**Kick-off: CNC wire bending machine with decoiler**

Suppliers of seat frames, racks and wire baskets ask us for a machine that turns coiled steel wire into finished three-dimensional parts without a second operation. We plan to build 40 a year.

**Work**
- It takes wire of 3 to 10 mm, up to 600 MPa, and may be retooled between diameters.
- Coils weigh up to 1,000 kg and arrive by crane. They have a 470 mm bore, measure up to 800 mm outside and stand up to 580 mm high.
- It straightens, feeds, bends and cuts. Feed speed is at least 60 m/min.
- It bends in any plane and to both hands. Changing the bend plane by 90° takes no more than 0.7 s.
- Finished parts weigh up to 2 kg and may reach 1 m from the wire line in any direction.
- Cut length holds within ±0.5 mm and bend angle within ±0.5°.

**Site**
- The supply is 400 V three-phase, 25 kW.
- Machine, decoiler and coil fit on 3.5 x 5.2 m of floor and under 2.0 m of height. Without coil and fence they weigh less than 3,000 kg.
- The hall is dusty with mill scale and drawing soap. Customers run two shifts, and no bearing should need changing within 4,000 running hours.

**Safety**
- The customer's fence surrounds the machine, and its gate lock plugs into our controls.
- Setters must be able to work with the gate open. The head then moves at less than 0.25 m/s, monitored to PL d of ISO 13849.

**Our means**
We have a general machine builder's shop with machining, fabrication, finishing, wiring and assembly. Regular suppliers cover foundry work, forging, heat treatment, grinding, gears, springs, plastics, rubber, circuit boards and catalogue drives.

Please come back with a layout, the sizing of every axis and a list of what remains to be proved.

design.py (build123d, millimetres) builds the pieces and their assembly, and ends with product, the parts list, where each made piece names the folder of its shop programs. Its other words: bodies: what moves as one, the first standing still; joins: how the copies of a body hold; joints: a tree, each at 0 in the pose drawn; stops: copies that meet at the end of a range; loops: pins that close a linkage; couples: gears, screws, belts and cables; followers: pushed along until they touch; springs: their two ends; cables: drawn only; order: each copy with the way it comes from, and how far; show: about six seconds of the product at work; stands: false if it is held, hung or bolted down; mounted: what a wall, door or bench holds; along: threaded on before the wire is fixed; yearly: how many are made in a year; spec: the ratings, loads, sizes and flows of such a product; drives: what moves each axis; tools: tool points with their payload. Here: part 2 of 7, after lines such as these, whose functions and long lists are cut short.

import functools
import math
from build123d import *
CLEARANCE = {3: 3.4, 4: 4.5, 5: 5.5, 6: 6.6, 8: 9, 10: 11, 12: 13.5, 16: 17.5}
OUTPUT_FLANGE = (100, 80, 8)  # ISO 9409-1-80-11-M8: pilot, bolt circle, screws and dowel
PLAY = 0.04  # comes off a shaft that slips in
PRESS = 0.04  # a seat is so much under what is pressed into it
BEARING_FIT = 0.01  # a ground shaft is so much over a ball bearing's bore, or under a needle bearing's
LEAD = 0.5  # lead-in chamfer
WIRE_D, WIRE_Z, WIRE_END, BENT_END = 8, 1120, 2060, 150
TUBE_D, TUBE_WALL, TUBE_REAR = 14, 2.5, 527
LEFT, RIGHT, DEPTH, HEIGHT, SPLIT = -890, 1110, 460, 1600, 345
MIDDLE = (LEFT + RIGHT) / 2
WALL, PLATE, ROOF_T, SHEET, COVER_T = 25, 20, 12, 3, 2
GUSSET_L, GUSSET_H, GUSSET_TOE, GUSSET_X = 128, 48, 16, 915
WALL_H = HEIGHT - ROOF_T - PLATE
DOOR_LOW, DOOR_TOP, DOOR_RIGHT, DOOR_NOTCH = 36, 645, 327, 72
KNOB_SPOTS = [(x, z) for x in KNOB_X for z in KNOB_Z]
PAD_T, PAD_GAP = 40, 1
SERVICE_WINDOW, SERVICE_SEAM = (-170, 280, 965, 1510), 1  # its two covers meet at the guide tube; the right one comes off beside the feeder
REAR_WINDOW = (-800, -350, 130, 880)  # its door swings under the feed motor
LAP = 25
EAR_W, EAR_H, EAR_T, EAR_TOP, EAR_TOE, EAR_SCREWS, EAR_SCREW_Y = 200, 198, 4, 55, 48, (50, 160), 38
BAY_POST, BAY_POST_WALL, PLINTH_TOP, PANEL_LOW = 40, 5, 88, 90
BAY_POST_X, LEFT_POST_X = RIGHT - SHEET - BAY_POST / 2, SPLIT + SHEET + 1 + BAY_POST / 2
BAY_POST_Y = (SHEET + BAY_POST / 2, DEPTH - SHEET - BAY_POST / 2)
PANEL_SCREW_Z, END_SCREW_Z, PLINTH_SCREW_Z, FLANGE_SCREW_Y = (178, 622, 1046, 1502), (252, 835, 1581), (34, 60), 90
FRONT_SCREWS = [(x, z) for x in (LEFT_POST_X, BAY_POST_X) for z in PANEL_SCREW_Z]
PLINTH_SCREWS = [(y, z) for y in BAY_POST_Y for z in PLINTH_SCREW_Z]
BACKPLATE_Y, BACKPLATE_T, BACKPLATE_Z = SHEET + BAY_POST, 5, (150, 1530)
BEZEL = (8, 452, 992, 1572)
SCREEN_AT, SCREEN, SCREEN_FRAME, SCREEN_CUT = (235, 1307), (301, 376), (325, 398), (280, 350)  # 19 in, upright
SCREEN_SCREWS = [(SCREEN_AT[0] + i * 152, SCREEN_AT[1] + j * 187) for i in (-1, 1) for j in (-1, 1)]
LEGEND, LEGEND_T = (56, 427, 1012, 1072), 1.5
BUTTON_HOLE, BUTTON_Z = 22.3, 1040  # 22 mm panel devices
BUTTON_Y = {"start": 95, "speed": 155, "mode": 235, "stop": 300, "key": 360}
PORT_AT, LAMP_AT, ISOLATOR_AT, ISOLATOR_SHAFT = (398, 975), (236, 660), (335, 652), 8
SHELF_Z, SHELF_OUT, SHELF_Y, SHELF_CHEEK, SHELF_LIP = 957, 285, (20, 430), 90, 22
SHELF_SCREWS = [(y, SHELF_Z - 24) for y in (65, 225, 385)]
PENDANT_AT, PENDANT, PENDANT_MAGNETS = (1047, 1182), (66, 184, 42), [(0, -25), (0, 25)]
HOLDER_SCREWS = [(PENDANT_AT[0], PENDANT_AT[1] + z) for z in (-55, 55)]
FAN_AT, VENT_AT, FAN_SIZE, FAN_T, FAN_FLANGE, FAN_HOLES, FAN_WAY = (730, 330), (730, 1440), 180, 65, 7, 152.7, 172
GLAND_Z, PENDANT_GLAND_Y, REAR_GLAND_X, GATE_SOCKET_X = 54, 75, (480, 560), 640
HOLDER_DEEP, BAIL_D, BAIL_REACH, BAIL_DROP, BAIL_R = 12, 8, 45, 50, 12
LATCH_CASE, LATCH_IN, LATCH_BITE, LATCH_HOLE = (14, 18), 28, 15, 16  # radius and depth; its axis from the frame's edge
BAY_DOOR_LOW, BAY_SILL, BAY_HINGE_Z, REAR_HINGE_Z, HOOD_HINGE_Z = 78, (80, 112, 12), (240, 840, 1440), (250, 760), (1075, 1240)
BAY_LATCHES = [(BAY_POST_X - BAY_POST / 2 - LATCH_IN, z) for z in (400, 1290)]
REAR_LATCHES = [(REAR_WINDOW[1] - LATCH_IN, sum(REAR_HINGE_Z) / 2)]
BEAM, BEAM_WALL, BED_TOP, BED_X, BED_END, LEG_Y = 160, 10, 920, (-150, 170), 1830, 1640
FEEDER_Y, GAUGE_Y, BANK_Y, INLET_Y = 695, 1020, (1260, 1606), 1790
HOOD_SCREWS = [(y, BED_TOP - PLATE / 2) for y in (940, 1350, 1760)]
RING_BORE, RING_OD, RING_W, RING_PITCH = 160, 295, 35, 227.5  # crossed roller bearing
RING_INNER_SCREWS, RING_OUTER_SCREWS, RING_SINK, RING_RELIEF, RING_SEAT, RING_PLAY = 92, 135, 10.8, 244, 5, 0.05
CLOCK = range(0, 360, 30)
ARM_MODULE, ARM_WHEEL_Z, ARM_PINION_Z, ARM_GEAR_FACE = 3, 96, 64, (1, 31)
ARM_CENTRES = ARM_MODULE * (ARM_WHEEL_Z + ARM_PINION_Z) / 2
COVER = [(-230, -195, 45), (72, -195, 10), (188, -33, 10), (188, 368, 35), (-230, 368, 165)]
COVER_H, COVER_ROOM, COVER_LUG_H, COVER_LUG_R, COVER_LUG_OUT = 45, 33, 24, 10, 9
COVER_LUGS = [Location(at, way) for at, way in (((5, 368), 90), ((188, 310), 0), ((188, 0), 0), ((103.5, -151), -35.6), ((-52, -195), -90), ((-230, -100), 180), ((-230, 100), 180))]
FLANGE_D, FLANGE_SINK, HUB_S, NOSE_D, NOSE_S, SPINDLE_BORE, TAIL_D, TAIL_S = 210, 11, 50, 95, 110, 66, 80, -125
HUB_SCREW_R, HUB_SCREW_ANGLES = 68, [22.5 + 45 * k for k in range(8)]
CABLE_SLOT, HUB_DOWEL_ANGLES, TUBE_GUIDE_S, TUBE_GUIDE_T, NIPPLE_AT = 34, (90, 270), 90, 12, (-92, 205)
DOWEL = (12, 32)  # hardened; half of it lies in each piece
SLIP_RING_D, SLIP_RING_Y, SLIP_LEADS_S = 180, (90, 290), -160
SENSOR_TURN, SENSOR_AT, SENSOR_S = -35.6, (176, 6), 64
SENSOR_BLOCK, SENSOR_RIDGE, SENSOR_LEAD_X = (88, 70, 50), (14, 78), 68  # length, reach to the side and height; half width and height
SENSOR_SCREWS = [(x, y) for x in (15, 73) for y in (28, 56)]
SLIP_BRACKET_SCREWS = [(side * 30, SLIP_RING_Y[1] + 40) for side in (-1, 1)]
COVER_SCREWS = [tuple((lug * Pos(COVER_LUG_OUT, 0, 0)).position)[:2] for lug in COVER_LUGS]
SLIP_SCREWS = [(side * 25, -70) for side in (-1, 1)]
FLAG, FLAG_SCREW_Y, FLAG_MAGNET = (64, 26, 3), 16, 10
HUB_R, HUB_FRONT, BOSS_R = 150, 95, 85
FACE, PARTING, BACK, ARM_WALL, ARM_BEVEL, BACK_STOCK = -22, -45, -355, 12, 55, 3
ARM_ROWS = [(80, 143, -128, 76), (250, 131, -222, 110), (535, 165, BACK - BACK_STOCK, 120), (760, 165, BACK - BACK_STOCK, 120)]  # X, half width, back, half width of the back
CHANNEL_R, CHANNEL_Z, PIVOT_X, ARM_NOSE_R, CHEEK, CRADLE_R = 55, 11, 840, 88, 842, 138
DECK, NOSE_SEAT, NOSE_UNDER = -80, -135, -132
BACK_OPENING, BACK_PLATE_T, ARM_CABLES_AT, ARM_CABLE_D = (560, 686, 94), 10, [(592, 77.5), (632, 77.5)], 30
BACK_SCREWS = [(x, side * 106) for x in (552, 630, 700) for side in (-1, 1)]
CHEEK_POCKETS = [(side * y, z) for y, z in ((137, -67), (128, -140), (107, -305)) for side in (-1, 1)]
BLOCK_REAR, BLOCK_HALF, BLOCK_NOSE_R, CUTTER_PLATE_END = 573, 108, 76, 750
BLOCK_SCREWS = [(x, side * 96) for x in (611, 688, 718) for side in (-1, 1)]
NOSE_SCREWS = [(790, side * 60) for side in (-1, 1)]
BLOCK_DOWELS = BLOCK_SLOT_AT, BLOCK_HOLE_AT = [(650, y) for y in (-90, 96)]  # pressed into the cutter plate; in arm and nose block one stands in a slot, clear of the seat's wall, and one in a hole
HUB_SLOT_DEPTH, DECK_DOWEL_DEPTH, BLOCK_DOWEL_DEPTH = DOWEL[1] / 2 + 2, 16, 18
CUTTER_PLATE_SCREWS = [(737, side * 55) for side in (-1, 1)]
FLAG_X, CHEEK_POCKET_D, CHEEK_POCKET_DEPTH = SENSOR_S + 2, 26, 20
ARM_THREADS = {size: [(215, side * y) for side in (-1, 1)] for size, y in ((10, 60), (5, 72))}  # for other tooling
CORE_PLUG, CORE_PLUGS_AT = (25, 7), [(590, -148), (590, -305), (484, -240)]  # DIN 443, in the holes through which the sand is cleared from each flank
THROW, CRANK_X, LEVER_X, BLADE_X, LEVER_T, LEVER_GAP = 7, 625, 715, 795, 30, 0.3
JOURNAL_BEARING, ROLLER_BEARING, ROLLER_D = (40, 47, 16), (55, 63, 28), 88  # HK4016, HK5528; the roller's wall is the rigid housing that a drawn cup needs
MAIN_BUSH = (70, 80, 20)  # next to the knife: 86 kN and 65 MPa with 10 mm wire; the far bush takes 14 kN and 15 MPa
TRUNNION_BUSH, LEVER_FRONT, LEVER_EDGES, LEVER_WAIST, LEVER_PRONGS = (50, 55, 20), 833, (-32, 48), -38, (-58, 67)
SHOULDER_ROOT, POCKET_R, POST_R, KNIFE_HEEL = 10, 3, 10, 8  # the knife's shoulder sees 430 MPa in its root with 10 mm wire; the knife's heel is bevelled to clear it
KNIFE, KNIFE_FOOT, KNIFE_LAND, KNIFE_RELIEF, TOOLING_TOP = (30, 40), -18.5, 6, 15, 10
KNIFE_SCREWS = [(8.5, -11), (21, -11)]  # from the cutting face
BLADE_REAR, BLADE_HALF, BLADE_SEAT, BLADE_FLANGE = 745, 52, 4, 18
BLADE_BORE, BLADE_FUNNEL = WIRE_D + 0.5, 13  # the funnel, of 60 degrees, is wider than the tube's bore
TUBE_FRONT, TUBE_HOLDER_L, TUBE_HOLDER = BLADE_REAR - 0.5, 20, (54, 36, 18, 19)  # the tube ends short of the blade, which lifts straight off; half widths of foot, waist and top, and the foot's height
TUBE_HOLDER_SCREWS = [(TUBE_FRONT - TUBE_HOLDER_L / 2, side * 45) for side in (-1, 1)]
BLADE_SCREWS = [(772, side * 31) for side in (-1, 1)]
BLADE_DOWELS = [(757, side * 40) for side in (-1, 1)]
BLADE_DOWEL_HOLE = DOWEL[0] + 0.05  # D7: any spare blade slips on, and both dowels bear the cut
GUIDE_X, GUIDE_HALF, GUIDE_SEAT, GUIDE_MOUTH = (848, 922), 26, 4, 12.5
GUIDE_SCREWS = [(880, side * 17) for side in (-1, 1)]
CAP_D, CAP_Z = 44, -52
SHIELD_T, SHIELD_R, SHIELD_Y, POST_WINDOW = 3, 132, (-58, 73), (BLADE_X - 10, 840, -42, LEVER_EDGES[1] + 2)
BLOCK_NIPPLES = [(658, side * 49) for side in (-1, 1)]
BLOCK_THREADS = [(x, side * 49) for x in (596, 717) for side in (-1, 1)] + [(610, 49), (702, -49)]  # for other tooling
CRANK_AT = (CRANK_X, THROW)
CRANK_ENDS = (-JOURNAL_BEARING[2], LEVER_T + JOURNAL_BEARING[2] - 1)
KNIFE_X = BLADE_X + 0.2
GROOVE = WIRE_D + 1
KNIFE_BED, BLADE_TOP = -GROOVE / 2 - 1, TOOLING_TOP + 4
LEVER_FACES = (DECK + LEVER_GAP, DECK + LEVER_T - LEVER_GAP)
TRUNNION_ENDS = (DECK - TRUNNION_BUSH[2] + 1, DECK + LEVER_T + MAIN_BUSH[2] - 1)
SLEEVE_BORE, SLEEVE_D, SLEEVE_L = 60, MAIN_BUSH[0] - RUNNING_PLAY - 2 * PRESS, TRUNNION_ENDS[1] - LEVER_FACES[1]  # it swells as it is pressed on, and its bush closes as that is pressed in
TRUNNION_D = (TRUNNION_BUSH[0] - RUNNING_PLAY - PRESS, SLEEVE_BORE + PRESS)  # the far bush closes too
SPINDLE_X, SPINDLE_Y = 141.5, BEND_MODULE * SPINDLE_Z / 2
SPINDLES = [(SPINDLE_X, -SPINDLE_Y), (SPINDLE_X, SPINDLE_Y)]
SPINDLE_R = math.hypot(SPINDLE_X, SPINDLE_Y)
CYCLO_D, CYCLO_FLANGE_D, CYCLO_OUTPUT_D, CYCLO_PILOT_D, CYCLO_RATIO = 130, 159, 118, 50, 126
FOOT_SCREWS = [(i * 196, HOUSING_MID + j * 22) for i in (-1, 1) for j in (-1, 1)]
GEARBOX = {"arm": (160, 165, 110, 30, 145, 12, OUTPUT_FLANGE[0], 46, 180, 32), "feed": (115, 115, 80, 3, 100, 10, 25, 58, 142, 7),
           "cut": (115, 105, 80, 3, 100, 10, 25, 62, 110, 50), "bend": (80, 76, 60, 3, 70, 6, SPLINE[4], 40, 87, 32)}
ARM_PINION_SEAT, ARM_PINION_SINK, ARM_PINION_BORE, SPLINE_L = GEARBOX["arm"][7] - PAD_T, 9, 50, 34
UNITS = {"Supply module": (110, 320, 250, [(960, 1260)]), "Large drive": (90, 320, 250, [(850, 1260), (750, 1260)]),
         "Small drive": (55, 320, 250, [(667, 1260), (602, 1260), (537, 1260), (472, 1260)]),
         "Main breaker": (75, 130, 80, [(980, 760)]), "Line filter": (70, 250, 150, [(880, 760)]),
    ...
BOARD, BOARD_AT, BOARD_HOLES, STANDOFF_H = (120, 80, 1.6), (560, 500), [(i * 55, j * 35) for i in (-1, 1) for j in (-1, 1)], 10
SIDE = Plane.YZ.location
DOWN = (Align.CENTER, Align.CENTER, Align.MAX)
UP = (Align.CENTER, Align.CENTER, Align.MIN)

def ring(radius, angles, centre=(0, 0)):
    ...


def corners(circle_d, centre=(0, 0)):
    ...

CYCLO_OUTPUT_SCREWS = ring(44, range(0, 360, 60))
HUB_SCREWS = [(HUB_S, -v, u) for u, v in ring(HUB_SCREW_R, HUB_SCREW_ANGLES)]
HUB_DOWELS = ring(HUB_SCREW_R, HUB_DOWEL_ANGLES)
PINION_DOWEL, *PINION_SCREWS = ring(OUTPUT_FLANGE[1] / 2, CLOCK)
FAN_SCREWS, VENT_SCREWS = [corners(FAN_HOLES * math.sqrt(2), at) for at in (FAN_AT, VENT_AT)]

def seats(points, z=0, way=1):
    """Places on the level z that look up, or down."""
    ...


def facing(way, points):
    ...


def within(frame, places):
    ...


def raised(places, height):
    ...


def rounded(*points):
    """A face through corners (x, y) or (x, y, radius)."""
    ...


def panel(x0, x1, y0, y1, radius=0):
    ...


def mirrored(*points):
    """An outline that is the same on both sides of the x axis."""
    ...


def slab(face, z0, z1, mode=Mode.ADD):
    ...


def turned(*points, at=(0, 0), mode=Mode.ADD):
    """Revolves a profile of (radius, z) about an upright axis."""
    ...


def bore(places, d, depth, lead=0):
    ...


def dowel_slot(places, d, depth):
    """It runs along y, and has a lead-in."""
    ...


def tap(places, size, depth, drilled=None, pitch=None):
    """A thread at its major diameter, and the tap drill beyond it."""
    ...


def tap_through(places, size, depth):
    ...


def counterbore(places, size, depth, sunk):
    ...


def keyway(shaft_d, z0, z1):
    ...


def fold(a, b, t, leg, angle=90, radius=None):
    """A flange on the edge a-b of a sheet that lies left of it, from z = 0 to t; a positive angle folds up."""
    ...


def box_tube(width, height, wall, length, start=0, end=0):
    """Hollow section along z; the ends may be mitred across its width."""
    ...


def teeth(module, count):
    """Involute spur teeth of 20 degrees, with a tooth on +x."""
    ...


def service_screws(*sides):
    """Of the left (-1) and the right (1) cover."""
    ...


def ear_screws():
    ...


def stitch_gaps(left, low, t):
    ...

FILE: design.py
def make_roof():
    with BuildPart() as roof:
        with BuildSketch():
            Polygon((LEFT, PLATE), (SPLIT, PLATE), (SPLIT, SHEET), (RIGHT - SHEET, SHEET), (RIGHT - SHEET, DEPTH - SHEET),
                    (SPLIT, DEPTH - SHEET), (SPLIT, DEPTH - WALL), (LEFT, DEPTH - WALL), align=None)
        extrude(amount=ROOF_T)
        tap_through(seats(ear_screws(), ROOF_T), 8, ROOF_T)
    return roof.part


def make_inner_beam():
    with BuildPart() as beam:
        box_tube(BEAM, BEAM, BEAM_WALL, DEPTH - WALL - PAD_T)
        tap_through(facing((0, 1, 0), [(x, BEAM / 2, DEPTH - WALL - y) for x, y in SLIP_BRACKET_SCREWS]), 8, BEAM_WALL)
    return beam.part


def make_bed_beam():
    with BuildPart() as beam:
        box_tube(BEAM, BEAM, BEAM_WALL, BED_END - 20 - DEPTH)
    return beam.part


def make_bed_leg():
    with BuildPart() as leg:
        box_tube(BEAM - 40, BEAM, BEAM_WALL, BED_TOP - 2 * PLATE - BEAM)
        bore(facing((1, 0, 0), [(BEAM / 2 - 20, 0, 40)]), 7, BEAM_WALL)  # vent
    return leg.part


def make_bed_foot():
    with BuildPart() as foot:
        slab(panel(-170, 170, -120, 120, 20), 0, PLATE)
        bore(seats([(-125, 0), (125, 0)], PLATE), 24, PLATE)
    return foot.part


def make_bed_plate():
    with BuildPart() as plate:
        slab(panel(*BED_X, DEPTH, BED_END, 5), 0, PLATE)
        tap_through(seats([(z, FEEDER_Y + x) for x, z in FOOT_SCREWS], PLATE), 12, PLATE)
        for side, x in zip((-1, 1), BED_X):
            tap(facing((side, 0, 0), [(x, y, PLATE / 2) for y, _ in HOOD_SCREWS]), 6, 12)
    return plate.part


def make_bay_post():
    with BuildPart() as post:
        box_tube(BAY_POST, BAY_POST, BAY_POST_WALL, WALL_H)
        for side in (-1, 1):
            tap_through(facing((0, side, 0), [(0, side * BAY_POST / 2, z - PLATE) for z in PANEL_SCREW_Z]), 5, BAY_POST_WALL)
        tap_through(facing((1, 0, 0), [(BAY_POST / 2, 0, z - PLATE) for z in PLINTH_SCREW_Z + END_SCREW_Z]), 5, BAY_POST_WALL)
    return post.part


def make_front_plinth():
    with BuildPart() as strip:
        slab(panel(SPLIT, RIGHT, PLATE, PLINTH_TOP), 0, SHEET)
        stitch_gaps(0, PLATE, SHEET)
        slab(panel(*about((MIDDLE + GUSSET_X, PLATE), (PLATE + 0.4, 2 * GUSSET_H + 0.4))), 0, SHEET, Mode.SUBTRACT)  # the gusset stands in it
    return strip.part


def make_end_plinth():
    with BuildPart() as strip:
        slab(panel(SHEET, DEPTH - SHEET, PLATE, PLINTH_TOP), 0, SHEET)
        bore(seats([(PENDANT_GLAND_Y, GLAND_Z)], SHEET), 20.5, SHEET)
        bore(seats(PLINTH_SCREWS, SHEET), CLEARANCE[5], SHEET)
    return strip.part


def make_rear_plinth():
    with BuildPart() as strip:
        slab(panel(SPLIT, RIGHT, PLATE, PLINTH_TOP), 0, SHEET)
        bore(seats([(x, GLAND_Z) for x in REAR_GLAND_X], SHEET), 32.5, SHEET)
        bore(seats([(GATE_SOCKET_X, GLAND_Z)], SHEET), 20.5, SHEET)
    return strip.part


def make_bay_sill():
    low, top, t = BAY_SILL
    with BuildPart() as sill:
        slab(panel(SPLIT + BAY_POST, BAY_POST_X - BAY_POST / 2, low, top), 0, t)
    return sill.part


# Doors, panels and console
def make_lower_door():
    t, x0, x1, top = COVER_T, LEFT + 2 * COVER_T, DOOR_RIGHT - 2 * COVER_T, DOOR_TOP - 2 * COVER_T
    with BuildPart() as door:
        with BuildSketch():
            add(panel(x0, x1, DOOR_LOW, top))
            add(panel(MIDDLE - GUSSET_X - 13, MIDDLE - GUSSET_X + 13, 0, DOOR_NOTCH, 2), mode=Mode.SUBTRACT)
        extrude(amount=t)
        for a, b in (((x1, DOOR_LOW), (x1, top - 4)), ((x1 - 4, top), (x0 + 4, top)), ((x0, top - 4), (x0, DOOR_LOW))):
            fold(a, b, t, PLATE - 2 * t, -90)
        bore(seats(KNOB_SPOTS, t), CLEARANCE[8], t)
    return door.part


def cover_outline(window):
    x0, x1, z0, z1 = window
    return panel(x0 - LAP, x1 + LAP, z0 - LAP, z1 + LAP, 10)


def make_rear_door():
    with BuildPart() as door:
        slab(cover_outline(REAR_WINDOW), 0, SHEET)
        bore(seats(REAR_LATCHES, SHEET), LATCH_HOLE, SHEET)
    return door.part


def service_half(side):
    with BuildPart() as cover:
        slab(cover_outline(SERVICE_WINDOW), 0, SHEET)
        split(bisect_by=Plane((side * SERVICE_SEAM / 2, 0, 0), z_dir=(side, 0, 0)))
        bore(seats([(0, WIRE_Z)], SHEET), TUBE_D + 2, SHEET)
        bore(seats(service_screws(side), SHEET), CLEARANCE[6], SHEET)
    return cover.part


def make_service_cover():
    return service_half(-1)


def make_service_hatch():
    """It gives the way to the slip ring and the arm's motor; no cable passes through it."""
    return service_half(1)


def make_bay_front():
    x0 = SPLIT + 2 * SHEET
    with BuildPart() as front:
        slab(panel(x0, RIGHT, PANEL_LOW, HEIGHT), 0, SHEET)
        fold((x0, HEIGHT - ROOF_T - 0.5), (x0, PANEL_LOW), SHEET, FLANGE_SCREW_Y + 20 - 2 * SHEET, -90)
        bore(seats(FRONT_SCREWS + HOLDER_SCREWS, SHEET), CLEARANCE[5], SHEET)
        bore(facing((-1, 0, 0), [(SPLIT, z, SHEET - FLANGE_SCREW_Y) for z in PANEL_SCREW_Z]), CLEARANCE[6], SHEET)
    return front.part


def about(centre, size):
    return centre[0] - size[0] / 2, centre[0] + size[0] / 2, centre[1] - size[1] / 2, centre[1] + size[1] / 2


def make_end_panel():
    with BuildPart() as end:
        with BuildSketch():
            add(panel(SHEET, DEPTH - SHEET, PANEL_LOW, HEIGHT))
            add(panel(*about(SCREEN_AT, SCREEN_CUT), 3), mode=Mode.SUBTRACT)
            add(panel(LEGEND[0] + 10, LEGEND[1] - 30, BUTTON_Z - 26, BUTTON_Z + 26, 3), mode=Mode.SUBTRACT)
        extrude(amount=SHEET)
        bore(seats([(y, z) for y in BAY_POST_Y for z in END_SCREW_Z], SHEET), CLEARANCE[5], SHEET)
        bore(seats(SHELF_SCREWS, SHEET), CLEARANCE[6], SHEET)
        bore(seats(SCREEN_SCREWS, SHEET), CLEARANCE[4], SHEET)
        bore(seats([PORT_AT, LAMP_AT, ISOLATOR_AT], SHEET), BUTTON_HOLE, SHEET)
    return end.part


def button_spots():
    return [(y, BUTTON_Z) for y in BUTTON_Y.values()]


def make_bezel():
    y0, y1, z0, z1 = BEZEL
    with BuildPart() as bezel:
        with BuildSketch():
            add(rounded((y0, z0, 4), (y1, z0, 30), (y1, z1, 4), (y0, z1, 30)))
            add(panel(*about(SCREEN_AT, SCREEN_CUT), 3), mode=Mode.SUBTRACT)
        extrude(amount=SHEET)
        bore(seats(SCREEN_SCREWS, SHEET), CLEARANCE[4], SHEET)
        bore(seats(button_spots(), SHEET), BUTTON_HOLE, SHEET)
    return bezel.part


def make_button_plate():
    with BuildPart() as plate:
        slab(panel(*LEGEND, 3), 0, LEGEND_T)
        bore(seats(button_spots(), LEGEND_T), BUTTON_HOLE, LEGEND_T)
    return plate.part


def make_shelf():
    t = SHEET
    x0, x1, y0, y1 = 2 * t, SHELF_OUT - 2 * t, SHELF_Y[0] + 2 * t, SHELF_Y[1] - 2 * t
    with BuildPart() as shelf:
        slab(panel(x0, x1, y0, y1), 0, t)
        fold((x0 + 4, y0), (x1 - 4, y0), t, SHELF_CHEEK - 2 * t, -90)
        fold((x1 - 4, y1), (x0 + 4, y1), t, SHELF_CHEEK - 2 * t, -90)
        fold((x1, y0 + 4), (x1, y1 - 4), t, SHELF_LIP - 2 * t, -90)
        fold((x0, y1 - 4), (x0, y0 + 4), t, 34, -90)
        with BuildSketch(Plane.XZ):  # the cheeks' swept lower edge
            with BuildLine():
                ThreePointArc((70, t - SHELF_CHEEK), (180, t - SHELF_CHEEK + 18), (x1 - 4, t - SHELF_LIP))
                Polyline((x1 - 4, t - SHELF_LIP), (x1 - 4, -SHELF_CHEEK), (70, -SHELF_CHEEK), (70, t - SHELF_CHEEK))
            make_face()
        extrude(amount=DEPTH, both=True, mode=Mode.SUBTRACT)
        for y in (SHELF_Y[0], SHELF_Y[1] - t):  # the cheeks' heels bear on the panel
            slab(panel(0, x0 + 4, y, y + t), t - SHELF_CHEEK, -8)
        bore(facing((-1, 0, 0), [(0, y, z - SHELF_Z + t) for y, z in SHELF_SCREWS]), CLEARANCE[6], t)
    return shelf.part


def ear():
    t = EAR_T
    with BuildPart() as bracket:
        with BuildSketch():
            with BuildLine():
                Polyline((EAR_TOP, EAR_H), (2 * t, EAR_H), (2 * t, 2 * t), (EAR_W, 2 * t), (EAR_W, EAR_TOE))
                ThreePointArc((EAR_W, EAR_TOE), (110, 103), (EAR_TOP, EAR_H))
            make_face()
        extrude(amount=t)
        fold((2 * t + 6, 2 * t), (EAR_W, 2 * t), t, 50, -90)
        fold((2 * t, EAR_H), (2 * t, 2 * t + 6), t, 72, -90)
        extrude(Plane.YZ * panel(0, EAR_H - 28, -100, -26, 2), amount=t, mode=Mode.SUBTRACT)  # leaves a tab for the fence
        bore(facing((-1, 0, 0), [(0, EAR_H - 14, -60)]), CLEARANCE[8], t)
        bore(facing((0, -1, 0), [(x, 0, t - EAR_SCREW_Y) for x in EAR_SCREWS]), CLEARANCE[8], t)
    return bracket.part


def make_left_ear():
    return ear()


def make_right_ear():
    shape = ear()
    with BuildPart() as bracket:
        add(shape)
        mirror(about=Plane.YZ, mode=Mode.REPLACE)
    return bracket.part


def make_bay_door():
    with BuildPart() as door:
        slab(panel(SPLIT + 2, RIGHT, BAY_DOOR_LOW, HEIGHT, 3), 0, SHEET)
        bore(seats([FAN_AT, VENT_AT], SHEET), FAN_WAY, SHEET)
        bore(seats(FAN_SCREWS + VENT_SCREWS, SHEET), CLEARANCE[4], SHEET)
        bore(seats(BAY_LATCHES, SHEET), LATCH_HOLE, SHEET)
    return door.part


def unit_tabs(width):
    return [-width / 3, width / 3] if width > 400 else [0]


def unit_screws():
    return [(x + tab, z + side * (height / 2 + 8)) for width, height, _, spots in UNITS.values() for x, z in spots for tab in unit_tabs(width) for side in (-1, 1)]


def board_spots():
    return [(BOARD_AT[0] + x, BOARD_AT[1] + z) for x, z in BOARD_HOLES]


def make_backplate():
    t = BACKPLATE_T
    x0 = SPLIT + SHEET + 2 * t
    with BuildPart() as plate:
        slab(panel(x0, RIGHT - SHEET - 5, *BACKPLATE_Z), 0, t)
        fold((x0, BACKPLATE_Z[1]), (x0, BACKPLATE_Z[0]), t, FLANGE_SCREW_Y + 20 - BACKPLATE_Y - 2 * t, -90)
        bore(seats([(BAY_POST_X, z) for z in PANEL_SCREW_Z], t), CLEARANCE[5], t)
        bore(facing((-1, 0, 0), [(SPLIT + SHEET, z, t + BACKPLATE_Y - FLANGE_SCREW_Y) for z in PANEL_SCREW_Z]), CLEARANCE[6], t)
        tap_through(seats(unit_screws(), t), 5, t)
        tap_through(seats(board_spots(), t), 3, t)
    return plate.part


def make_interface_board():
    with BuildPart() as board:
        slab(panel(*about((0, 0), BOARD)), 0, BOARD[2])
        bore(seats(BOARD_HOLES, BOARD[2]), 3.2, BOARD[2])
    return board.part


def make_pendant_holder():
    t, (width, height, _) = COVER_T, PENDANT
    half = width / 2 + 3
    with BuildPart() as holder:
        slab(panel(-half, half, -height / 2, height / 2 + 14), 0, t)
        fold((half, -height / 2), (half, height / 2 - 10), t, HOLDER_DEEP + 10)
        fold((-half, height / 2 - 10), (-half, -height / 2), t, HOLDER_DEEP + 10)
        bore(seats([(x - PENDANT_AT[0], z - PENDANT_AT[1]) for x, z in HOLDER_SCREWS], t), CLEARANCE[5], t)
    return holder.part


def bail_corners():
    half, slant = PENDANT[0] / 2 - 1, BAIL_DROP * math.sqrt(0.5)
    side = [(0, 0), (0, BAIL_REACH), (-slant, BAIL_REACH + slant)]
    return [(-half, y, z) for y, z in side] + [(half, y, z) for y, z in side[::-1]]


def make_pendant_bail():
    with BuildPart() as bail:
        with BuildLine() as path:
            FilletPolyline(*bail_corners(), radius=BAIL_R)
        with BuildSketch(Plane(bail_corners()[0], z_dir=(0, 0, 1))):
            Circle(BAIL_D / 2)
        sweep(path=path.line)
    return bail.part


# Arm drive
def make_gear_cover():
    with BuildPart() as cover:
        with BuildSketch():
            add(rounded(*COVER))
            with Locations(*COVER_LUGS):  # lugs that blend into the rim
                add(mirrored((-5, COVER_LUG_R + 7), (-0.2, COVER_LUG_R + 7), (-0.2, COVER_LUG_R, 7), (COVER_LUG_OUT + COVER_LUG_R, COVER_LUG_R, COVER_LUG_R)))
        extrude(amount=COVER_LUG_H)
        slab(rounded(*COVER), COVER_LUG_H, COVER_H)
        chamfer(cover.edges().group_by(Axis.Z)[-1], 3)
        with BuildSketch():  # room for the wheel and the pinion
            Circle(ARM_MODULE * ARM_WHEEL_Z / 2 + 8)
            with Locations((0, ARM_CENTRES)):
                Circle(ARM_MODULE * ARM_PINION_Z / 2 + 8)
        extrude(amount=COVER_ROOM, mode=Mode.SUBTRACT)
        bore(seats([(0, 0)], COVER_H), FLANGE_D + 4, COVER_H)
        bore(seats([(0, 0)], COVER_H), FLANGE_D + 20, 10, LEAD)  # lip seal
        bore(seats(COVER_SCREWS, COVER_LUG_H), CLEARANCE[8], COVER_LUG_H)
    return cover.part


def make_arm_wheel():
    (back, front), seat, r = ARM_GEAR_FACE, RING_SEAT - PAD_T, RING_BORE / 2
    with BuildPart() as wheel:
        slab(teeth(ARM_MODULE, ARM_WHEEL_Z), back, front)
        turned((0, seat), (FLANGE_D / 2 - 1, seat), (FLANGE_D / 2, seat + 1), (FLANGE_D / 2, back), (0, back))
        bore(seats([(0, 0)], front), 2 * r, front - seat, 1)
        bore(seats(ring(RING_INNER_SCREWS, CLOCK), front), CLEARANCE[10], front - seat)
    return wheel.part


def make_arm_pinion():
    """It is bolted on the gearbox's output flange."""
    (back, front), (pilot, _, screw) = ARM_GEAR_FACE, OUTPUT_FLANGE
    with BuildPart() as pinion:
        slab(teeth(ARM_MODULE, ARM_PINION_Z), back, front)
        bore(seats([(0, 0)], back, -1), pilot, ARM_PINION_SEAT - back, 1)
        bore(seats([(0, 0)], front), ARM_PINION_BORE, front - back)
        bore(seats([(0, 0)], front), pilot - 2, ARM_PINION_SINK)  # for the screws' heads
        bore(seats(PINION_SCREWS, front), CLEARANCE[screw], front - ARM_PINION_SEAT)
        bore(seats([PINION_DOWEL], front), screw + 0.2, front - ARM_PINION_SEAT)
    return pinion.part


def make_end_washer():
    with BuildPart() as washer:
        turned((CLEARANCE[12] / 2, 0), (27, 0), (27, 5), (26, 6), (CLEARANCE[12] / 2, 6))
    return washer.part


def make_hollow_spindle():
    r, nose, tail, hole = (RING_BORE - PLAY) / 2, (NOSE_D - PLAY) / 2, (TAIL_D - PLAY) / 2, SPINDLE_BORE / 2
    rear, seat = RING_SEAT - PAD_T - RING_W, ARM_GEAR_FACE[1]
    with BuildPart() as spindle:
        turned((hole + 1, TAIL_S), (tail - 1, TAIL_S), (tail, TAIL_S + 1), (tail, rear), (r - 1, rear), (r, rear + 1), (r, seat),
               (FLANGE_D / 2 - 1, seat), (FLANGE_D / 2, seat + 1), (FLANGE_D / 2, HUB_S - 1), (FLANGE_D / 2 - 1, HUB_S), (nose, HUB_S),
               (nose, NOSE_S - 2), (nose - 2, NOSE_S), (hole + 1, NOSE_S), (hole, NOSE_S - 1), (hole, TAIL_S + 1))
        counterbore(seats(ring(RING_INNER_SCREWS, CLOCK), HUB_S), 10, HUB_S - seat, FLANGE_SINK)
        bore(seats(ring(HUB_SCREW_R, HUB_SCREW_ANGLES), HUB_S), CLEARANCE[10], HUB_S - rear)
        bore(seats(HUB_DOWELS, HUB_S), DOWEL[0] - PRESS / 2, DOWEL[1] / 2 + 1, LEAD)
        tap_through(facing((1, 0, 0), [(nose, 0, TUBE_GUIDE_S + TUBE_GUIDE_T / 2)]), 6, nose - hole + 1)
        slab(panel(-66, 0, -CABLE_SLOT / 2, CABLE_SLOT / 2, 11), 20, NOSE_S, Mode.SUBTRACT)  # way for the cables into the arm
    return spindle.part


def make_tube_guide():
    r, hole, t = SPINDLE_BORE / 2 - 0.05, TUBE_D / 2 + 0.1, TUBE_GUIDE_T
    with BuildPart() as guide:
        turned((hole, 0), (r - 1, 0), (r, 1), (r, t), (hole + 1, t), (hole, t - 1))
    return guide.part


def make_guide_tube():
    with BuildPart() as tube:
        with BuildSketch():
            Circle(TUBE_D / 2)
            Circle(TUBE_D / 2 - TUBE_WALL, mode=Mode.SUBTRACT)
        extrude(amount=TUBE_REAR + TUBE_FRONT)
    return tube.part


def make_tube_holder():
    (foot, waist, top, height), rear = TUBE_HOLDER, TUBE_FRONT - TUBE_HOLDER_L
    side = [(foot, FACE), (foot, FACE + height), (waist + 1, FACE + height, 5), (top, BLADE_TOP, 3)]
    with BuildPart() as holder:
        extrude(Plane.YZ.offset(rear) * rounded(*side, *[(-p[0], *p[1:]) for p in side[::-1]]), amount=TUBE_HOLDER_L)
        bore(facing((-1, 0, 0), [(rear, 0, 0)]), TUBE_D + 0.1, TUBE_HOLDER_L, 1)
        bore(seats(TUBE_HOLDER_SCREWS, FACE + height), CLEARANCE[6], height)
        tap_through(seats([(TUBE_HOLDER_SCREWS[0][0], 0)], BLADE_TOP), 6, BLADE_TOP)
    return holder.part


def make_slip_ring_bracket():
    t, foot = EAR_T, BED_TOP - PLATE - WIRE_Z
    with BuildPart() as bracket:
        slab(panel(-50, 50, foot + 2 * t, -56), 0, t)
        fold((-50, foot + 2 * t), (50, foot + 2 * t), t, 50, -90)
        bore(seats(SLIP_SCREWS, t), CLEARANCE[8], t)
        bore(facing((0, -1, 0), [(x, foot, t + SLIP_RING_Y[1] - y) for x, y in SLIP_BRACKET_SCREWS]), CLEARANCE[8], t)
    return bracket.part


def make_sensor_block():
    (length, side, height), (half, top) = SENSOR_BLOCK, SENSOR_RIDGE
    with BuildPart() as block:
        slab(panel(0, length, -half, side), 0, height)
        slab(panel(0, length, -half, half), height, top)
        counterbore(seats(SENSOR_SCREWS, height), 8, height, 10)
        tap(facing((-1, 0, 0), [(0, 0, SENSOR_S)]), 18, 34, 48, pitch=1)
        slab(panel(38, SENSOR_LEAD_X + 12, -9, 9, 8.5), 0, SENSOR_S + 10, Mode.SUBTRACT)  # room for the sensor's lead
    return block.part


def make_home_flag():
    with BuildPart() as flag:
        slab(panel(*about((0, 0), FLAG), 4), 0, FLAG[2])
        bore(seats([(-FLAG_SCREW_Y, 0), (FLAG_SCREW_Y, 0)], FLAG[2]), CLEARANCE[5], FLAG[2])
        bore(seats([(0, 0)], FLAG[2]), FLAG_MAGNET + 0.2, FLAG[2])
    return flag.part


# Arm
def arm_section(x, half, back, heel, wall=0):
    side = [(half - ARM_BEVEL - wall / 4, FACE - wall), (half - 4 - wall, PARTING + 7 - wall / 2), (half - wall, PARTING - wall / 2), (heel - wall, back + wall, 14 - wall / 2)]
    return Plane.YZ.offset(x) * rounded(*side, *[(-p[0], *p[1:]) for p in side[::-1]])


def cheek_outline(z, reach):
    return Pos(0, 0, z) * mirrored((0, 200), (reach - 200, 200), (reach, 0))


def nose_outline(z, radius):
    return Pos(0, 0, z) * mirrored((690, radius), (PIVOT_X + radius, radius, radius))


def hub_draft(front):
    """Between the hub's drafted faces; the rear one has stock."""
    return Plane.XZ * rounded((HUB_S - 2, 160), (HUB_S - 5.7, PARTING), (HUB_S - 3, -170), (front, -170), (front + 3, PARTING), (front - 2, 160))


@functools.cache
def arm_hub():
    with BuildPart() as hub:
        with BuildSketch(Plane.YZ):
            with BuildLine():
                shoulder = ring(HUB_R, (2, 178))
                ThreePointArc(shoulder[0], (0, HUB_R), shoulder[1])
                Line(shoulder[1], (-HUB_R - 1.5, PARTING))
                ThreePointArc((-HUB_R - 1.5, PARTING), (0, -HUB_R - 8), (HUB_R + 1.5, PARTING))
                Line((HUB_R + 1.5, PARTING), shoulder[0])
            make_face()
        extrude(amount=2 * HUB_FRONT)
        extrude(hub_draft(HUB_FRONT), amount=200, both=True, mode=Mode.INTERSECT)
        fillet([e for e in hub.edges() if e.bounding_box().min.X > HUB_FRONT - 5 and e.bounding_box().size.Z > 100 and e.center().Z > 0
                or e.bounding_box().min.X > HUB_FRONT - 5 and 30 < e.bounding_box().size.Z < 60], 6)
    with BuildPart() as boss:
        extrude(Plane.YZ * rounded((-BOSS_R - 3, PARTING), (BOSS_R + 3, PARTING), (BOSS_R - 1, BOSS_R, BOSS_R - 2), (1 - BOSS_R, BOSS_R, BOSS_R - 2)), amount=2 * HUB_FRONT)
        extrude(hub_draft(HUB_FRONT + 3), amount=200, both=True, mode=Mode.INTERSECT)
    return hub.part + boss.part

@functools.cache
def arm_skin():
    """The casting's outside, with stock on the hub, the back and the nose's seat."""
    hub = arm_hub()
    with BuildPart() as cheeks:
        loft([cheek_outline(0, CHEEK - 1.5), cheek_outline(PARTING, CHEEK), cheek_outline(BACK - 10, CHEEK - 8)], ruled=True)
    with BuildPart() as arm:
        loft([arm_section(*row) for row in ARM_ROWS], ruled=True)
        add(cheeks.part, mode=Mode.INTERSECT)
        with Locations(Pos(0, 0, CHANNEL_Z) * SIDE):  # channel along the wire
            Cylinder(CHANNEL_R, BLOCK_REAR + 20, align=UP, mode=Mode.SUBTRACT)
        loft([nose_outline(FACE - 2, ARM_NOSE_R + 0.5), nose_outline(PARTING, ARM_NOSE_R + 1), nose_outline(NOSE_UNDER, ARM_NOSE_R - 1)], ruled=True)
        turned((0, NOSE_UNDER), (CRADLE_R, NOSE_UNDER, 5), (CRADLE_R + 5, BACK - 10), (0, BACK - 10), at=(PIVOT_X, 0), mode=Mode.SUBTRACT)
        turned((0, NOSE_UNDER), (CYCLO_OUTPUT_D / 2 + 1, NOSE_UNDER), (CYCLO_OUTPUT_D / 2, NOSE_SEAT - 3), (0, NOSE_SEAT - 3), at=(PIVOT_X, 0))
        add(hub)
        for side in (-1, 1):  # ribs from the arm's edges up the hub
            loft([Pos(0, side * 124, PARTING) * panel(85, 235, -9, 9), Pos(0, side * 124, 50) * panel(85, 94, -6, 6)], ruled=True)
    return arm.part


@functools.cache
def arm_room():
    (x0, x1, half), deck = BACK_OPENING, BLOCK_REAR - ARM_WALL
    with BuildPart() as room:
        loft([arm_section(*row, ARM_WALL) for row in [(86, 142, -131, 77), *ARM_ROWS[1:]]], ruled=True)
        with Locations(Pos(0, 0, CHANNEL_Z) * SIDE):
            Cylinder(CHANNEL_R + ARM_WALL, BLOCK_REAR, align=UP, mode=Mode.SUBTRACT)
        slab(mirrored((0, 200), (662, 200), (662, 85, 10), (x1, 60, 10), (x1, 0)), BACK - 20, 0, Mode.INTERSECT)
        slab(panel(deck, 800, -200, 200), DECK - PLATE - 24, 0, Mode.SUBTRACT)  # deck under the cutter
        slab(panel(x0 - 25, 800, -200, 200), BACK - 20, BACK + 16, Mode.SUBTRACT)  # lip for the back plate
        slab(panel(deck - 6, x1 - 0.5, -72, 72, 45), DECK - PLATE - 30, DECK - PLATE + 5)
        slab(rounded((x0, -half, 20), (661, -half, 20), (x1 - 0.5, -55, 20), (x1 - 0.5, 55, 20), (661, half, 20), (x0, half, 20)), BACK - 20, BACK + 30)
    return room.part


def block_pocket(stock=0):
    """The nose block's and the cutter plate's seats."""
    half = BLOCK_HALF + 0.5 - stock
    slab(panel(BLOCK_REAR - 0.5 + stock, 1000, -half, half, 11), DECK + stock, 0, Mode.SUBTRACT)
    slab(panel(BLOCK_REAR - 0.5 + stock, CUTTER_PLATE_END + 0.5 - stock, -half, half, 11), DECK - PLATE + stock, 0, Mode.SUBTRACT)


def cheek_seats():
    return facing((1, 0, 0), [(CHEEK - abs(y) - CHEEK_POCKET_DEPTH + (z - PARTING) // 40, y, z) for y, z in CHEEK_POCKETS])


def flank_point(x, side, z):
    before, after = next(rows for rows in zip(ARM_ROWS, ARM_ROWS[1:]) if x <= rows[1][0])
    _, half, back, heel = [a + (b - a) * (x - before[0]) / (after[0] - before[0]) for a, b in zip(before, after)]
    return Vector(x, side * (half + (heel - half) * (z - PARTING) / (back - PARTING)), z)


def flank_seats():
    spots = [(side, flank_point(x, side, z), flank_point(x + 1, side, z), flank_point(x, side, z + 1)) for x, z in CORE_PLUGS_AT for side in (-1, 1)]
    return [Plane(at, z_dir=(up - at).cross(along - at) * side).location for side, at, along, up in spots]


def make_arm():
    skin, room = arm_skin(), arm_room()
    with BuildPart() as arm:
        add(skin)
        add(room, mode=Mode.SUBTRACT)
        block_pocket()
        split(bisect_by=Plane.YZ.offset(HUB_S))
        split(bisect_by=Plane.XY.offset(BACK))
        bore(seats([(PIVOT_X, 0)], NOSE_SEAT - 5, -1), CYCLO_D, 5)
        bore(seats([(PIVOT_X, 0)], NOSE_SEAT, -1), CYCLO_PILOT_D, 6, LEAD)
        counterbore(within(Pos(PIVOT_X, 0, 0), seats(CYCLO_OUTPUT_SCREWS, DECK)), 10, DECK - NOSE_SEAT, 12)
        bore(facing((-1, 0, 0), [(HUB_S, 0, 0)]), NOSE_D, NOSE_S + 1 - HUB_S, 1)
        extrude(Plane.YZ.offset(HUB_S) * panel(-CABLE_SLOT / 2, CABLE_SLOT / 2, -112, -20, 11), amount=40, mode=Mode.SUBTRACT)
        tap(facing((-1, 0, 0), [p for p in HUB_SCREWS if p[2] > 0]), 10, 24, 53)
        tap(facing((-1, 0, 0), [p for p in HUB_SCREWS if p[2] < 0]), 10, 24)
        dowel_slot(facing((-1, 0, 0), [(HUB_S, -v, u) for u, v in HUB_DOWELS]), DOWEL[0], HUB_SLOT_DEPTH)  # radial: the spigot centres the arm, and the dowels only clock it
        bore(facing((-1, 0, 0), [(HUB_S, -v, u) for u, v in HUB_DOWELS]), CLEARANCE[5], HUB_FRONT + 8 - HUB_S)  # they vent the dowels' slots
        tap(seats(BLOCK_SCREWS, DECK - PLATE), 10, 17)
        tap(seats(CUTTER_PLATE_SCREWS, DECK - PLATE), 8, 16)
        tap(seats(NOSE_SCREWS, DECK), 8, 18, DECK - NOSE_UNDER)
        bore(seats([BLOCK_HOLE_AT], DECK - PLATE), DOWEL[0], DECK_DOWEL_DEPTH, LEAD)
        dowel_slot(seats([BLOCK_SLOT_AT], DECK - PLATE), DOWEL[0], DECK_DOWEL_DEPTH)
        tap(seats(BACK_SCREWS, BACK, -1), 8, 13)
        bore(raised(cheek_seats(), 50), CHEEK_POCKET_D, 50)
        with Locations(*cheek_seats()):  # the drill's point
            Cone(0, CHEEK_POCKET_D / 2, 0.3 * CHEEK_POCKET_D, align=DOWN, mode=Mode.SUBTRACT)
        tap(cheek_seats(), 10, 20)
        for size, spots in ARM_THREADS.items():
            tap_through(seats(spots, FACE), size, ARM_WALL)
        bore(raised(flank_seats(), 4), CORE_PLUG[0], ARM_WALL + 8)
        slab(panel(HUB_S, HUB_FRONT + 5, -50, 50), HUB_R - 3, HUB_R + 5, Mode.SUBTRACT)  # flat for the home flag
        tap(seats([(FLAG_X, side * FLAG_SCREW_Y) for side in (-1, 1)], HUB_R - 3), 5, 10)
    return arm.part


def make_back_plate():
    with BuildPart() as plate:
        with BuildSketch():
            add(mirrored((536, 119, 10), (712, 119, 6), (728, 103)))
            with Locations((PIVOT_X, 0)):
                Circle(CRADLE_R + 6, mode=Mode.SUBTRACT)
        extrude(amount=BACK_PLATE_T)
        bore(seats(BACK_SCREWS, BACK_PLATE_T), CLEARANCE[8], BACK_PLATE_T)
        bore(seats(ARM_CABLES_AT, BACK_PLATE_T), ARM_CABLE_D, BACK_PLATE_T)
    return plate.part


# Cutter
def block_outline():
    return mirrored((BLOCK_REAR, BLOCK_HALF, 12), (CHEEK - BLOCK_HALF, BLOCK_HALF, 6), (CHEEK - BLOCK_NOSE_R, BLOCK_NOSE_R, 40), (PIVOT_X + BLOCK_NOSE_R, BLOCK_NOSE_R, BLOCK_NOSE_R))


def make_cutter_plate():
    _, _, pilot, pilot_h, circle, screw, *_ = GEARBOX["cut"]
    with BuildPart() as plate:
        with BuildSketch():
            add(mirrored((BLOCK_REAR, BLOCK_HALF, 12), (CHEEK - BLOCK_HALF, BLOCK_HALF, 6), (CUTTER_PLATE_END, CHEEK - CUTTER_PLATE_END, 6)))
        extrude(amount=PLATE)
        bore(seats([CRANK_AT], PLATE), JOURNAL_BEARING[1] - PRESS, PLATE, LEAD)
        bore(seats([CRANK_AT], 0, -1), pilot, pilot_h + 0.5, LEAD)
        counterbore(seats(corners(circle, CRANK_AT), PLATE), screw, PLATE, 11)
        bore(seats([(LEVER_X, 0)], PLATE), TRUNNION_BUSH[1] - PRESS, PLATE, LEAD)
        bore(seats(BLOCK_SCREWS, PLATE), CLEARANCE[10], PLATE)
        bore(seats(BLOCK_DOWELS, PLATE), 12 - PRESS / 2, PLATE, LEAD)
        counterbore(seats(CUTTER_PLATE_SCREWS, PLATE), 8, PLATE, 9)
    return plate.part


def make_nose_block():
    roof = DECK + LEVER_T
    with BuildPart() as block:
        slab(block_outline(), DECK, FACE)
        slab(rounded((560, -62), (680, -62, 11), (730, -48, 11), (805, -51, 11), (844, -56, 11), (844, LEVER_EDGES[1] + 3, 11), (723, LEVER_EDGES[1] + 3, 11), (680, 84, 11), (560, 84)), DECK, roof, Mode.SUBTRACT)  # room for the lever
        slab(panel(*POST_WINDOW, 7), roof, FACE, Mode.SUBTRACT)  # the lever's post swings here
        slab(panel(BLADE_REAR - 0.1, BLADE_X + 5, -BLADE_HALF - 0.1, BLADE_HALF + 0.1, 7), FACE - BLADE_SEAT, FACE, Mode.SUBTRACT)
        slab(panel(GUIDE_X[0] - 0.1, 960, -GUIDE_HALF - 0.1, GUIDE_HALF + 0.1, 7), FACE - GUIDE_SEAT, FACE, Mode.SUBTRACT)
        slab(panel(BLOCK_REAR - 20, BLADE_REAR - 12, -30, 30, 11), FACE - 3, FACE, Mode.SUBTRACT)  # channel under the tube
        bore(seats([CRANK_AT], roof, -1), JOURNAL_BEARING[1] - PRESS, JOURNAL_BEARING[2] + 1, LEAD)
        bore(seats([(LEVER_X, 0)], roof, -1), MAIN_BUSH[1] - PRESS, MAIN_BUSH[2] + 1, LEAD)
        tap(seats(BLOCK_NIPPLES, FACE), 6, 10, FACE - roof)  # the lever's room is packed with grease
        tap(seats(BLOCK_THREADS, FACE), 5, 10)
        tap(seats(TUBE_HOLDER_SCREWS, FACE), 6, 13)
        bore(seats(BLADE_DOWELS, FACE - BLADE_SEAT), DOWEL[0] - PRESS / 2, DOWEL[1] / 2 + 1, LEAD)
        bore(seats([BLOCK_HOLE_AT], DECK, -1), DOWEL[0], BLOCK_DOWEL_DEPTH, LEAD)
        dowel_slot(seats([BLOCK_SLOT_AT], DECK, -1), DOWEL[0], BLOCK_DOWEL_DEPTH)
        counterbore(seats(BLOCK_SCREWS, FACE), 10, FACE - DECK, 12)
        counterbore(seats(NOSE_SCREWS, FACE), 8, FACE - DECK, 12)
        tap_through(seats(BLADE_SCREWS, FACE - BLADE_SEAT), 10, FACE - BLADE_SEAT - roof)
        tap(seats(GUIDE_SCREWS, FACE - GUIDE_SEAT), 6, 14)
        tip = facing((1, 0, 0), [(PIVOT_X + BLOCK_NOSE_R, 0, CAP_Z)])
        bore(tip, CAP_D + 1, 5)
        tap(raised(tip, -5), 6, 12)
    return block.part


def make_nose_cap():
    with BuildPart() as cap:
        turned((CLEARANCE[6] / 2, 0), (CAP_D / 2, 0), (CAP_D / 2, 5), (CAP_D / 2 - 1, 6), (CLEARANCE[6] / 2, 6))
    return cap.part


def make_eccentric():
    r, (low, top) = (JOURNAL_BEARING[0] - BEARING_FIT) / 2, CRANK_ENDS
    with BuildPart() as crank:
        turned((0, low), (r - LEAD, low), (r, low + LEAD), (r, top - LEAD), (r - LEAD, top), (0, top))
        with BuildSketch(Plane.XY.offset(LEVER_GAP)):
            with Locations((THROW, 0)):
                Circle((ROLLER_BEARING[0] - BEARING_FIT) / 2)
        extrude(amount=LEVER_T - 2 * LEVER_GAP)
        bore(seats([(0, 0)], low, -1), 25, top - low, LEAD)
        keyway(25, low, top)
    return crank.part


def make_crank_roller():
    r, hole, top = (ROLLER_D - 0.1) / 2, (ROLLER_BEARING[1] - PRESS) / 2, LEVER_T - 2 * LEVER_GAP
    with BuildPart() as roller:
        turned((hole + LEAD, 0), (r - LEAD, 0), (r, LEAD), (r, top - LEAD), (r - LEAD, top), (hole, top), (hole, LEAD))
    return roller.part


def knife_pocket(rough=False):
    """Open to the blade and to the side; the wall that backs the knife rises from a wide radius."""
    floor, half, end = KNIFE_FOOT - SHIELD_T, KNIFE[1] / 2, KNIFE_X - LEVER_X + KNIFE[0] + 0.05
    with BuildPart() as pocket:
        if rough:
            slab(panel(0, end - POCKET_R, -KNIFE[1], half - SHOULDER_ROOT, 6.5), floor, BLADE_TOP)
            slab(panel(0, end, -KNIFE[1], half, 6.5), floor + SHOULDER_ROOT, BLADE_TOP)
        else:
            extrude(Plane.YZ * rounded((-KNIFE[1], floor), (half, floor, SHOULDER_ROOT), (half, BLADE_TOP), (-KNIFE[1], BLADE_TOP)), amount=end)
            fillet([e for e in pocket.edges().group_by(Axis.X)[-1] if e.center().Z < TOOLING_TOP and e.center().Y > -half], POCKET_R)
    return pocket.part


def make_cutter_lever(stock=0, rough=False):
    tail, knife, front = CRANK_X - LEVER_X, KNIFE_X - LEVER_X, LEVER_FRONT - LEVER_X
    (near, far), (thin, thick), (low, high), half, pocket = LEVER_EDGES, LEVER_PRONGS, LEVER_FACES, KNIFE[1] / 2, knife_pocket(rough)
    with BuildPart() as lever:
        with BuildSketch(Plane.XY.offset(low)):
            add(rounded((tail - 18, thin, 6), (tail + 45, thin, 20), (5, LEVER_WAIST, 30), (front, near, 6), (front, far, POST_R), (5, far, 30), (tail + 45, thick, 20), (tail - 18, thick, 6)))
            add(panel(tail - ROLLER_D, tail + ROLLER_D / 2 + THROW + 2, -ROLLER_D / 2, ROLLER_D / 2, ROLLER_D / 2), mode=Mode.SUBTRACT)
        extrude(amount=high - low)
        for d, end, face in zip((TRUNNION_D[0] + 2 * stock, TRUNNION_D[1]), TRUNNION_ENDS, LEVER_FACES):
            turned((0, face), (d / 2, face), (d / 2, end), (0, end))
        slab(rounded((knife, -half), (front, -half), (front, far, POST_R), (knife, far)), high, TOOLING_TOP)  # post; its shoulder backs the knife
        add(pocket, mode=Mode.SUBTRACT)
        slab(panel(0, front + 5, -KNIFE[1], half), -TUBE_D / 2 - 1, TOOLING_TOP, Mode.SUBTRACT)  # the guide tube draws out over it
        tap(seats([(knife + x, y) for x, y in KNIFE_SCREWS], KNIFE_FOOT - SHIELD_T), 6, 13)
    return lever.part


def make_trunnion_sleeve():
    """The hardened journal of the lever's upper trunnion."""
    r, hole = SLEEVE_D / 2, SLEEVE_BORE / 2
    with BuildPart() as sleeve:
        turned((hole + LEAD, 0), (r - LEAD, 0), (r, LEAD), (r, SLEEVE_L - LEAD), (r - LEAD, SLEEVE_L), (hole, SLEEVE_L), (hole, LEAD))
    return sleeve.part


def make_chip_shield():
    """Clamped under the knife, it swings with the lever and covers the window in the nose block."""
    knife, gap = KNIFE_X - LEVER_X, 0.3
    rear, front, near, far = knife - gap, LEVER_FRONT - LEVER_X + gap, -KNIFE[1] / 2 - gap, LEVER_EDGES[1] + gap
    end, side = knife + KNIFE[0] - POCKET_R - gap, KNIFE[1] / 2 - SHOULDER_ROOT - gap  # the tongue lies on the pocket's flat floor
    with BuildPart() as shield:
        with BuildSketch():
            add(panel(66, SHIELD_R + 10, *SHIELD_Y, 5))
            Circle(SHIELD_R, mode=Mode.INTERSECT)
            Circle(BLADE_X - LEVER_X + 0.4, mode=Mode.SUBTRACT)
            add(rounded((rear - 5, side), (end, side, 2), (end, near), (front, near), (front, far, POST_R), (rear, far), (rear, -near), (rear - 5, -near)), mode=Mode.SUBTRACT)
        extrude(amount=SHIELD_T)
        bore(seats([(knife + x, y) for x, y in KNIFE_SCREWS], SHIELD_T), CLEARANCE[6], SHIELD_T)
    return shield.part


def make_knife(stock=0):
    length, half = KNIFE[0], KNIFE[1] / 2
    relief = GROOVE / 2 + (length + 5 - KNIFE_LAND) * math.tan(math.radians(KNIFE_RELIEF))
    with BuildPart() as knife:
        slab(rounded((-stock, -half), (length, -half), (length, half, 7), (-stock, half)), KNIFE_FOOT, TOOLING_TOP)
        slab(rounded((-5, -half - 5), (length + 5, -half - 5), (length + 5, relief), (KNIFE_LAND, GROOVE / 2), (-5, GROOVE / 2)), KNIFE_BED, TOOLING_TOP, Mode.SUBTRACT)
        counterbore(seats(KNIFE_SCREWS, KNIFE_BED), 6, KNIFE_BED - KNIFE_FOOT, 6.5)
        split(bisect_by=Plane((0, half - KNIFE_HEEL, KNIFE_FOOT), z_dir=(0, -1, 1)))
    return knife.part


def make_fixed_blade(stock=0):
    foot, top = FACE - BLADE_SEAT, BLADE_TOP
    with BuildPart() as blade:
        with BuildSketch(Plane.XY.offset(foot)):
            add(panel(BLADE_REAR, BLADE_X + 20, -BLADE_HALF, BLADE_HALF, 8))
            with Locations((LEVER_X, 0)):  # the knife sweeps round this face
                Circle(BLADE_X - LEVER_X + stock, mode=Mode.INTERSECT)
        extrude(amount=top - foot)
        for side in (-1, 1):
            slab(panel(BLADE_REAR - 5, BLADE_X + 5, *sorted((side * 21, side * 70))), foot + BLADE_FLANGE, top, Mode.SUBTRACT)
        bore(seats(BLADE_SCREWS, foot + BLADE_FLANGE), CLEARANCE[10], BLADE_FLANGE)
        bore(seats(BLADE_DOWELS, foot, -1), BLADE_DOWEL_HOLE, BLADE_FLANGE, LEAD)
        rear = facing((-1, 0, 0), [(BLADE_REAR, 0, 0)])
        bore(rear, BLADE_BORE, BLADE_X - BLADE_REAR + stock)
        with Locations(*rear):
            Cone(0, BLADE_FUNNEL / 2, BLADE_FUNNEL / 2 * math.sqrt(3), align=DOWN, mode=Mode.SUBTRACT)
    return blade.part


def make_nose_guide(stock=0):
    (x0, x1), foot = GUIDE_X, FACE - GUIDE_SEAT - stock
    with BuildPart() as guide:
        slab(mirrored((x0, GUIDE_HALF, 8), (x1 - 28, GUIDE_HALF, 10), (x1, 13, 3)), foot, TOOLING_TOP - 2)
        slab(mirrored((x0 - 10, GUIDE_MOUTH), (x1 - 8, GROOVE / 2), (x1 + 10, GROOVE / 2)), -GROOVE / 2, TOOLING_TOP, Mode.SUBTRACT)  # the cut end swings aside in the funnel
        counterbore(seats(GUIDE_SCREWS, TOOLING_TOP - 2), 6, TOOLING_TOP - 2 - foot, 13)
    return guide.part


# Head
def twin_outline(radius):
    return panel(SPINDLE_X - radius, SPINDLE_X + radius, -SPINDLE_Y - radius, SPINDLE_Y + radius, radius)


def head_outline(z, barrel, lobe, notch):
    """The barrel and the spindles' lobes, joined by a hollow radius."""
    spindle, a, b = Vector(*SPINDLES[1]), barrel + notch, lobe + notch
    turn = math.atan2(SPINDLE_Y, SPINDLE_X) + math.acos((a * a + SPINDLE_R ** 2 - b * b) / (2 * a * SPINDLE_R))
    centre = Vector(a * math.cos(turn), a * math.sin(turn))
    on_barrel, on_lobe, tip = centre * (barrel / a), spindle + (centre - spindle) * (lobe / b), spindle + Vector(lobe, 0)
    hollow = centre + ((on_barrel + on_lobe) / 2 - centre).normalized() * notch
    flip = lambda p: Vector(p.X, -p.Y)
    arcs = [(tip, spindle + Vector(0, lobe), on_lobe), (on_lobe, hollow, on_barrel)]
    arcs += [[flip(p) for p in arc] for arc in arcs] + [(on_barrel, Vector(-barrel, 0), flip(on_barrel))]
    face = Face(Wire.combine([Edge.make_three_point_arc(*arc) for arc in arcs] + [Edge.make_line(tip, flip(tip))])[0])
    return Pos(0, 0, z) * (face if face.normal_at().Z > 0 else -face)
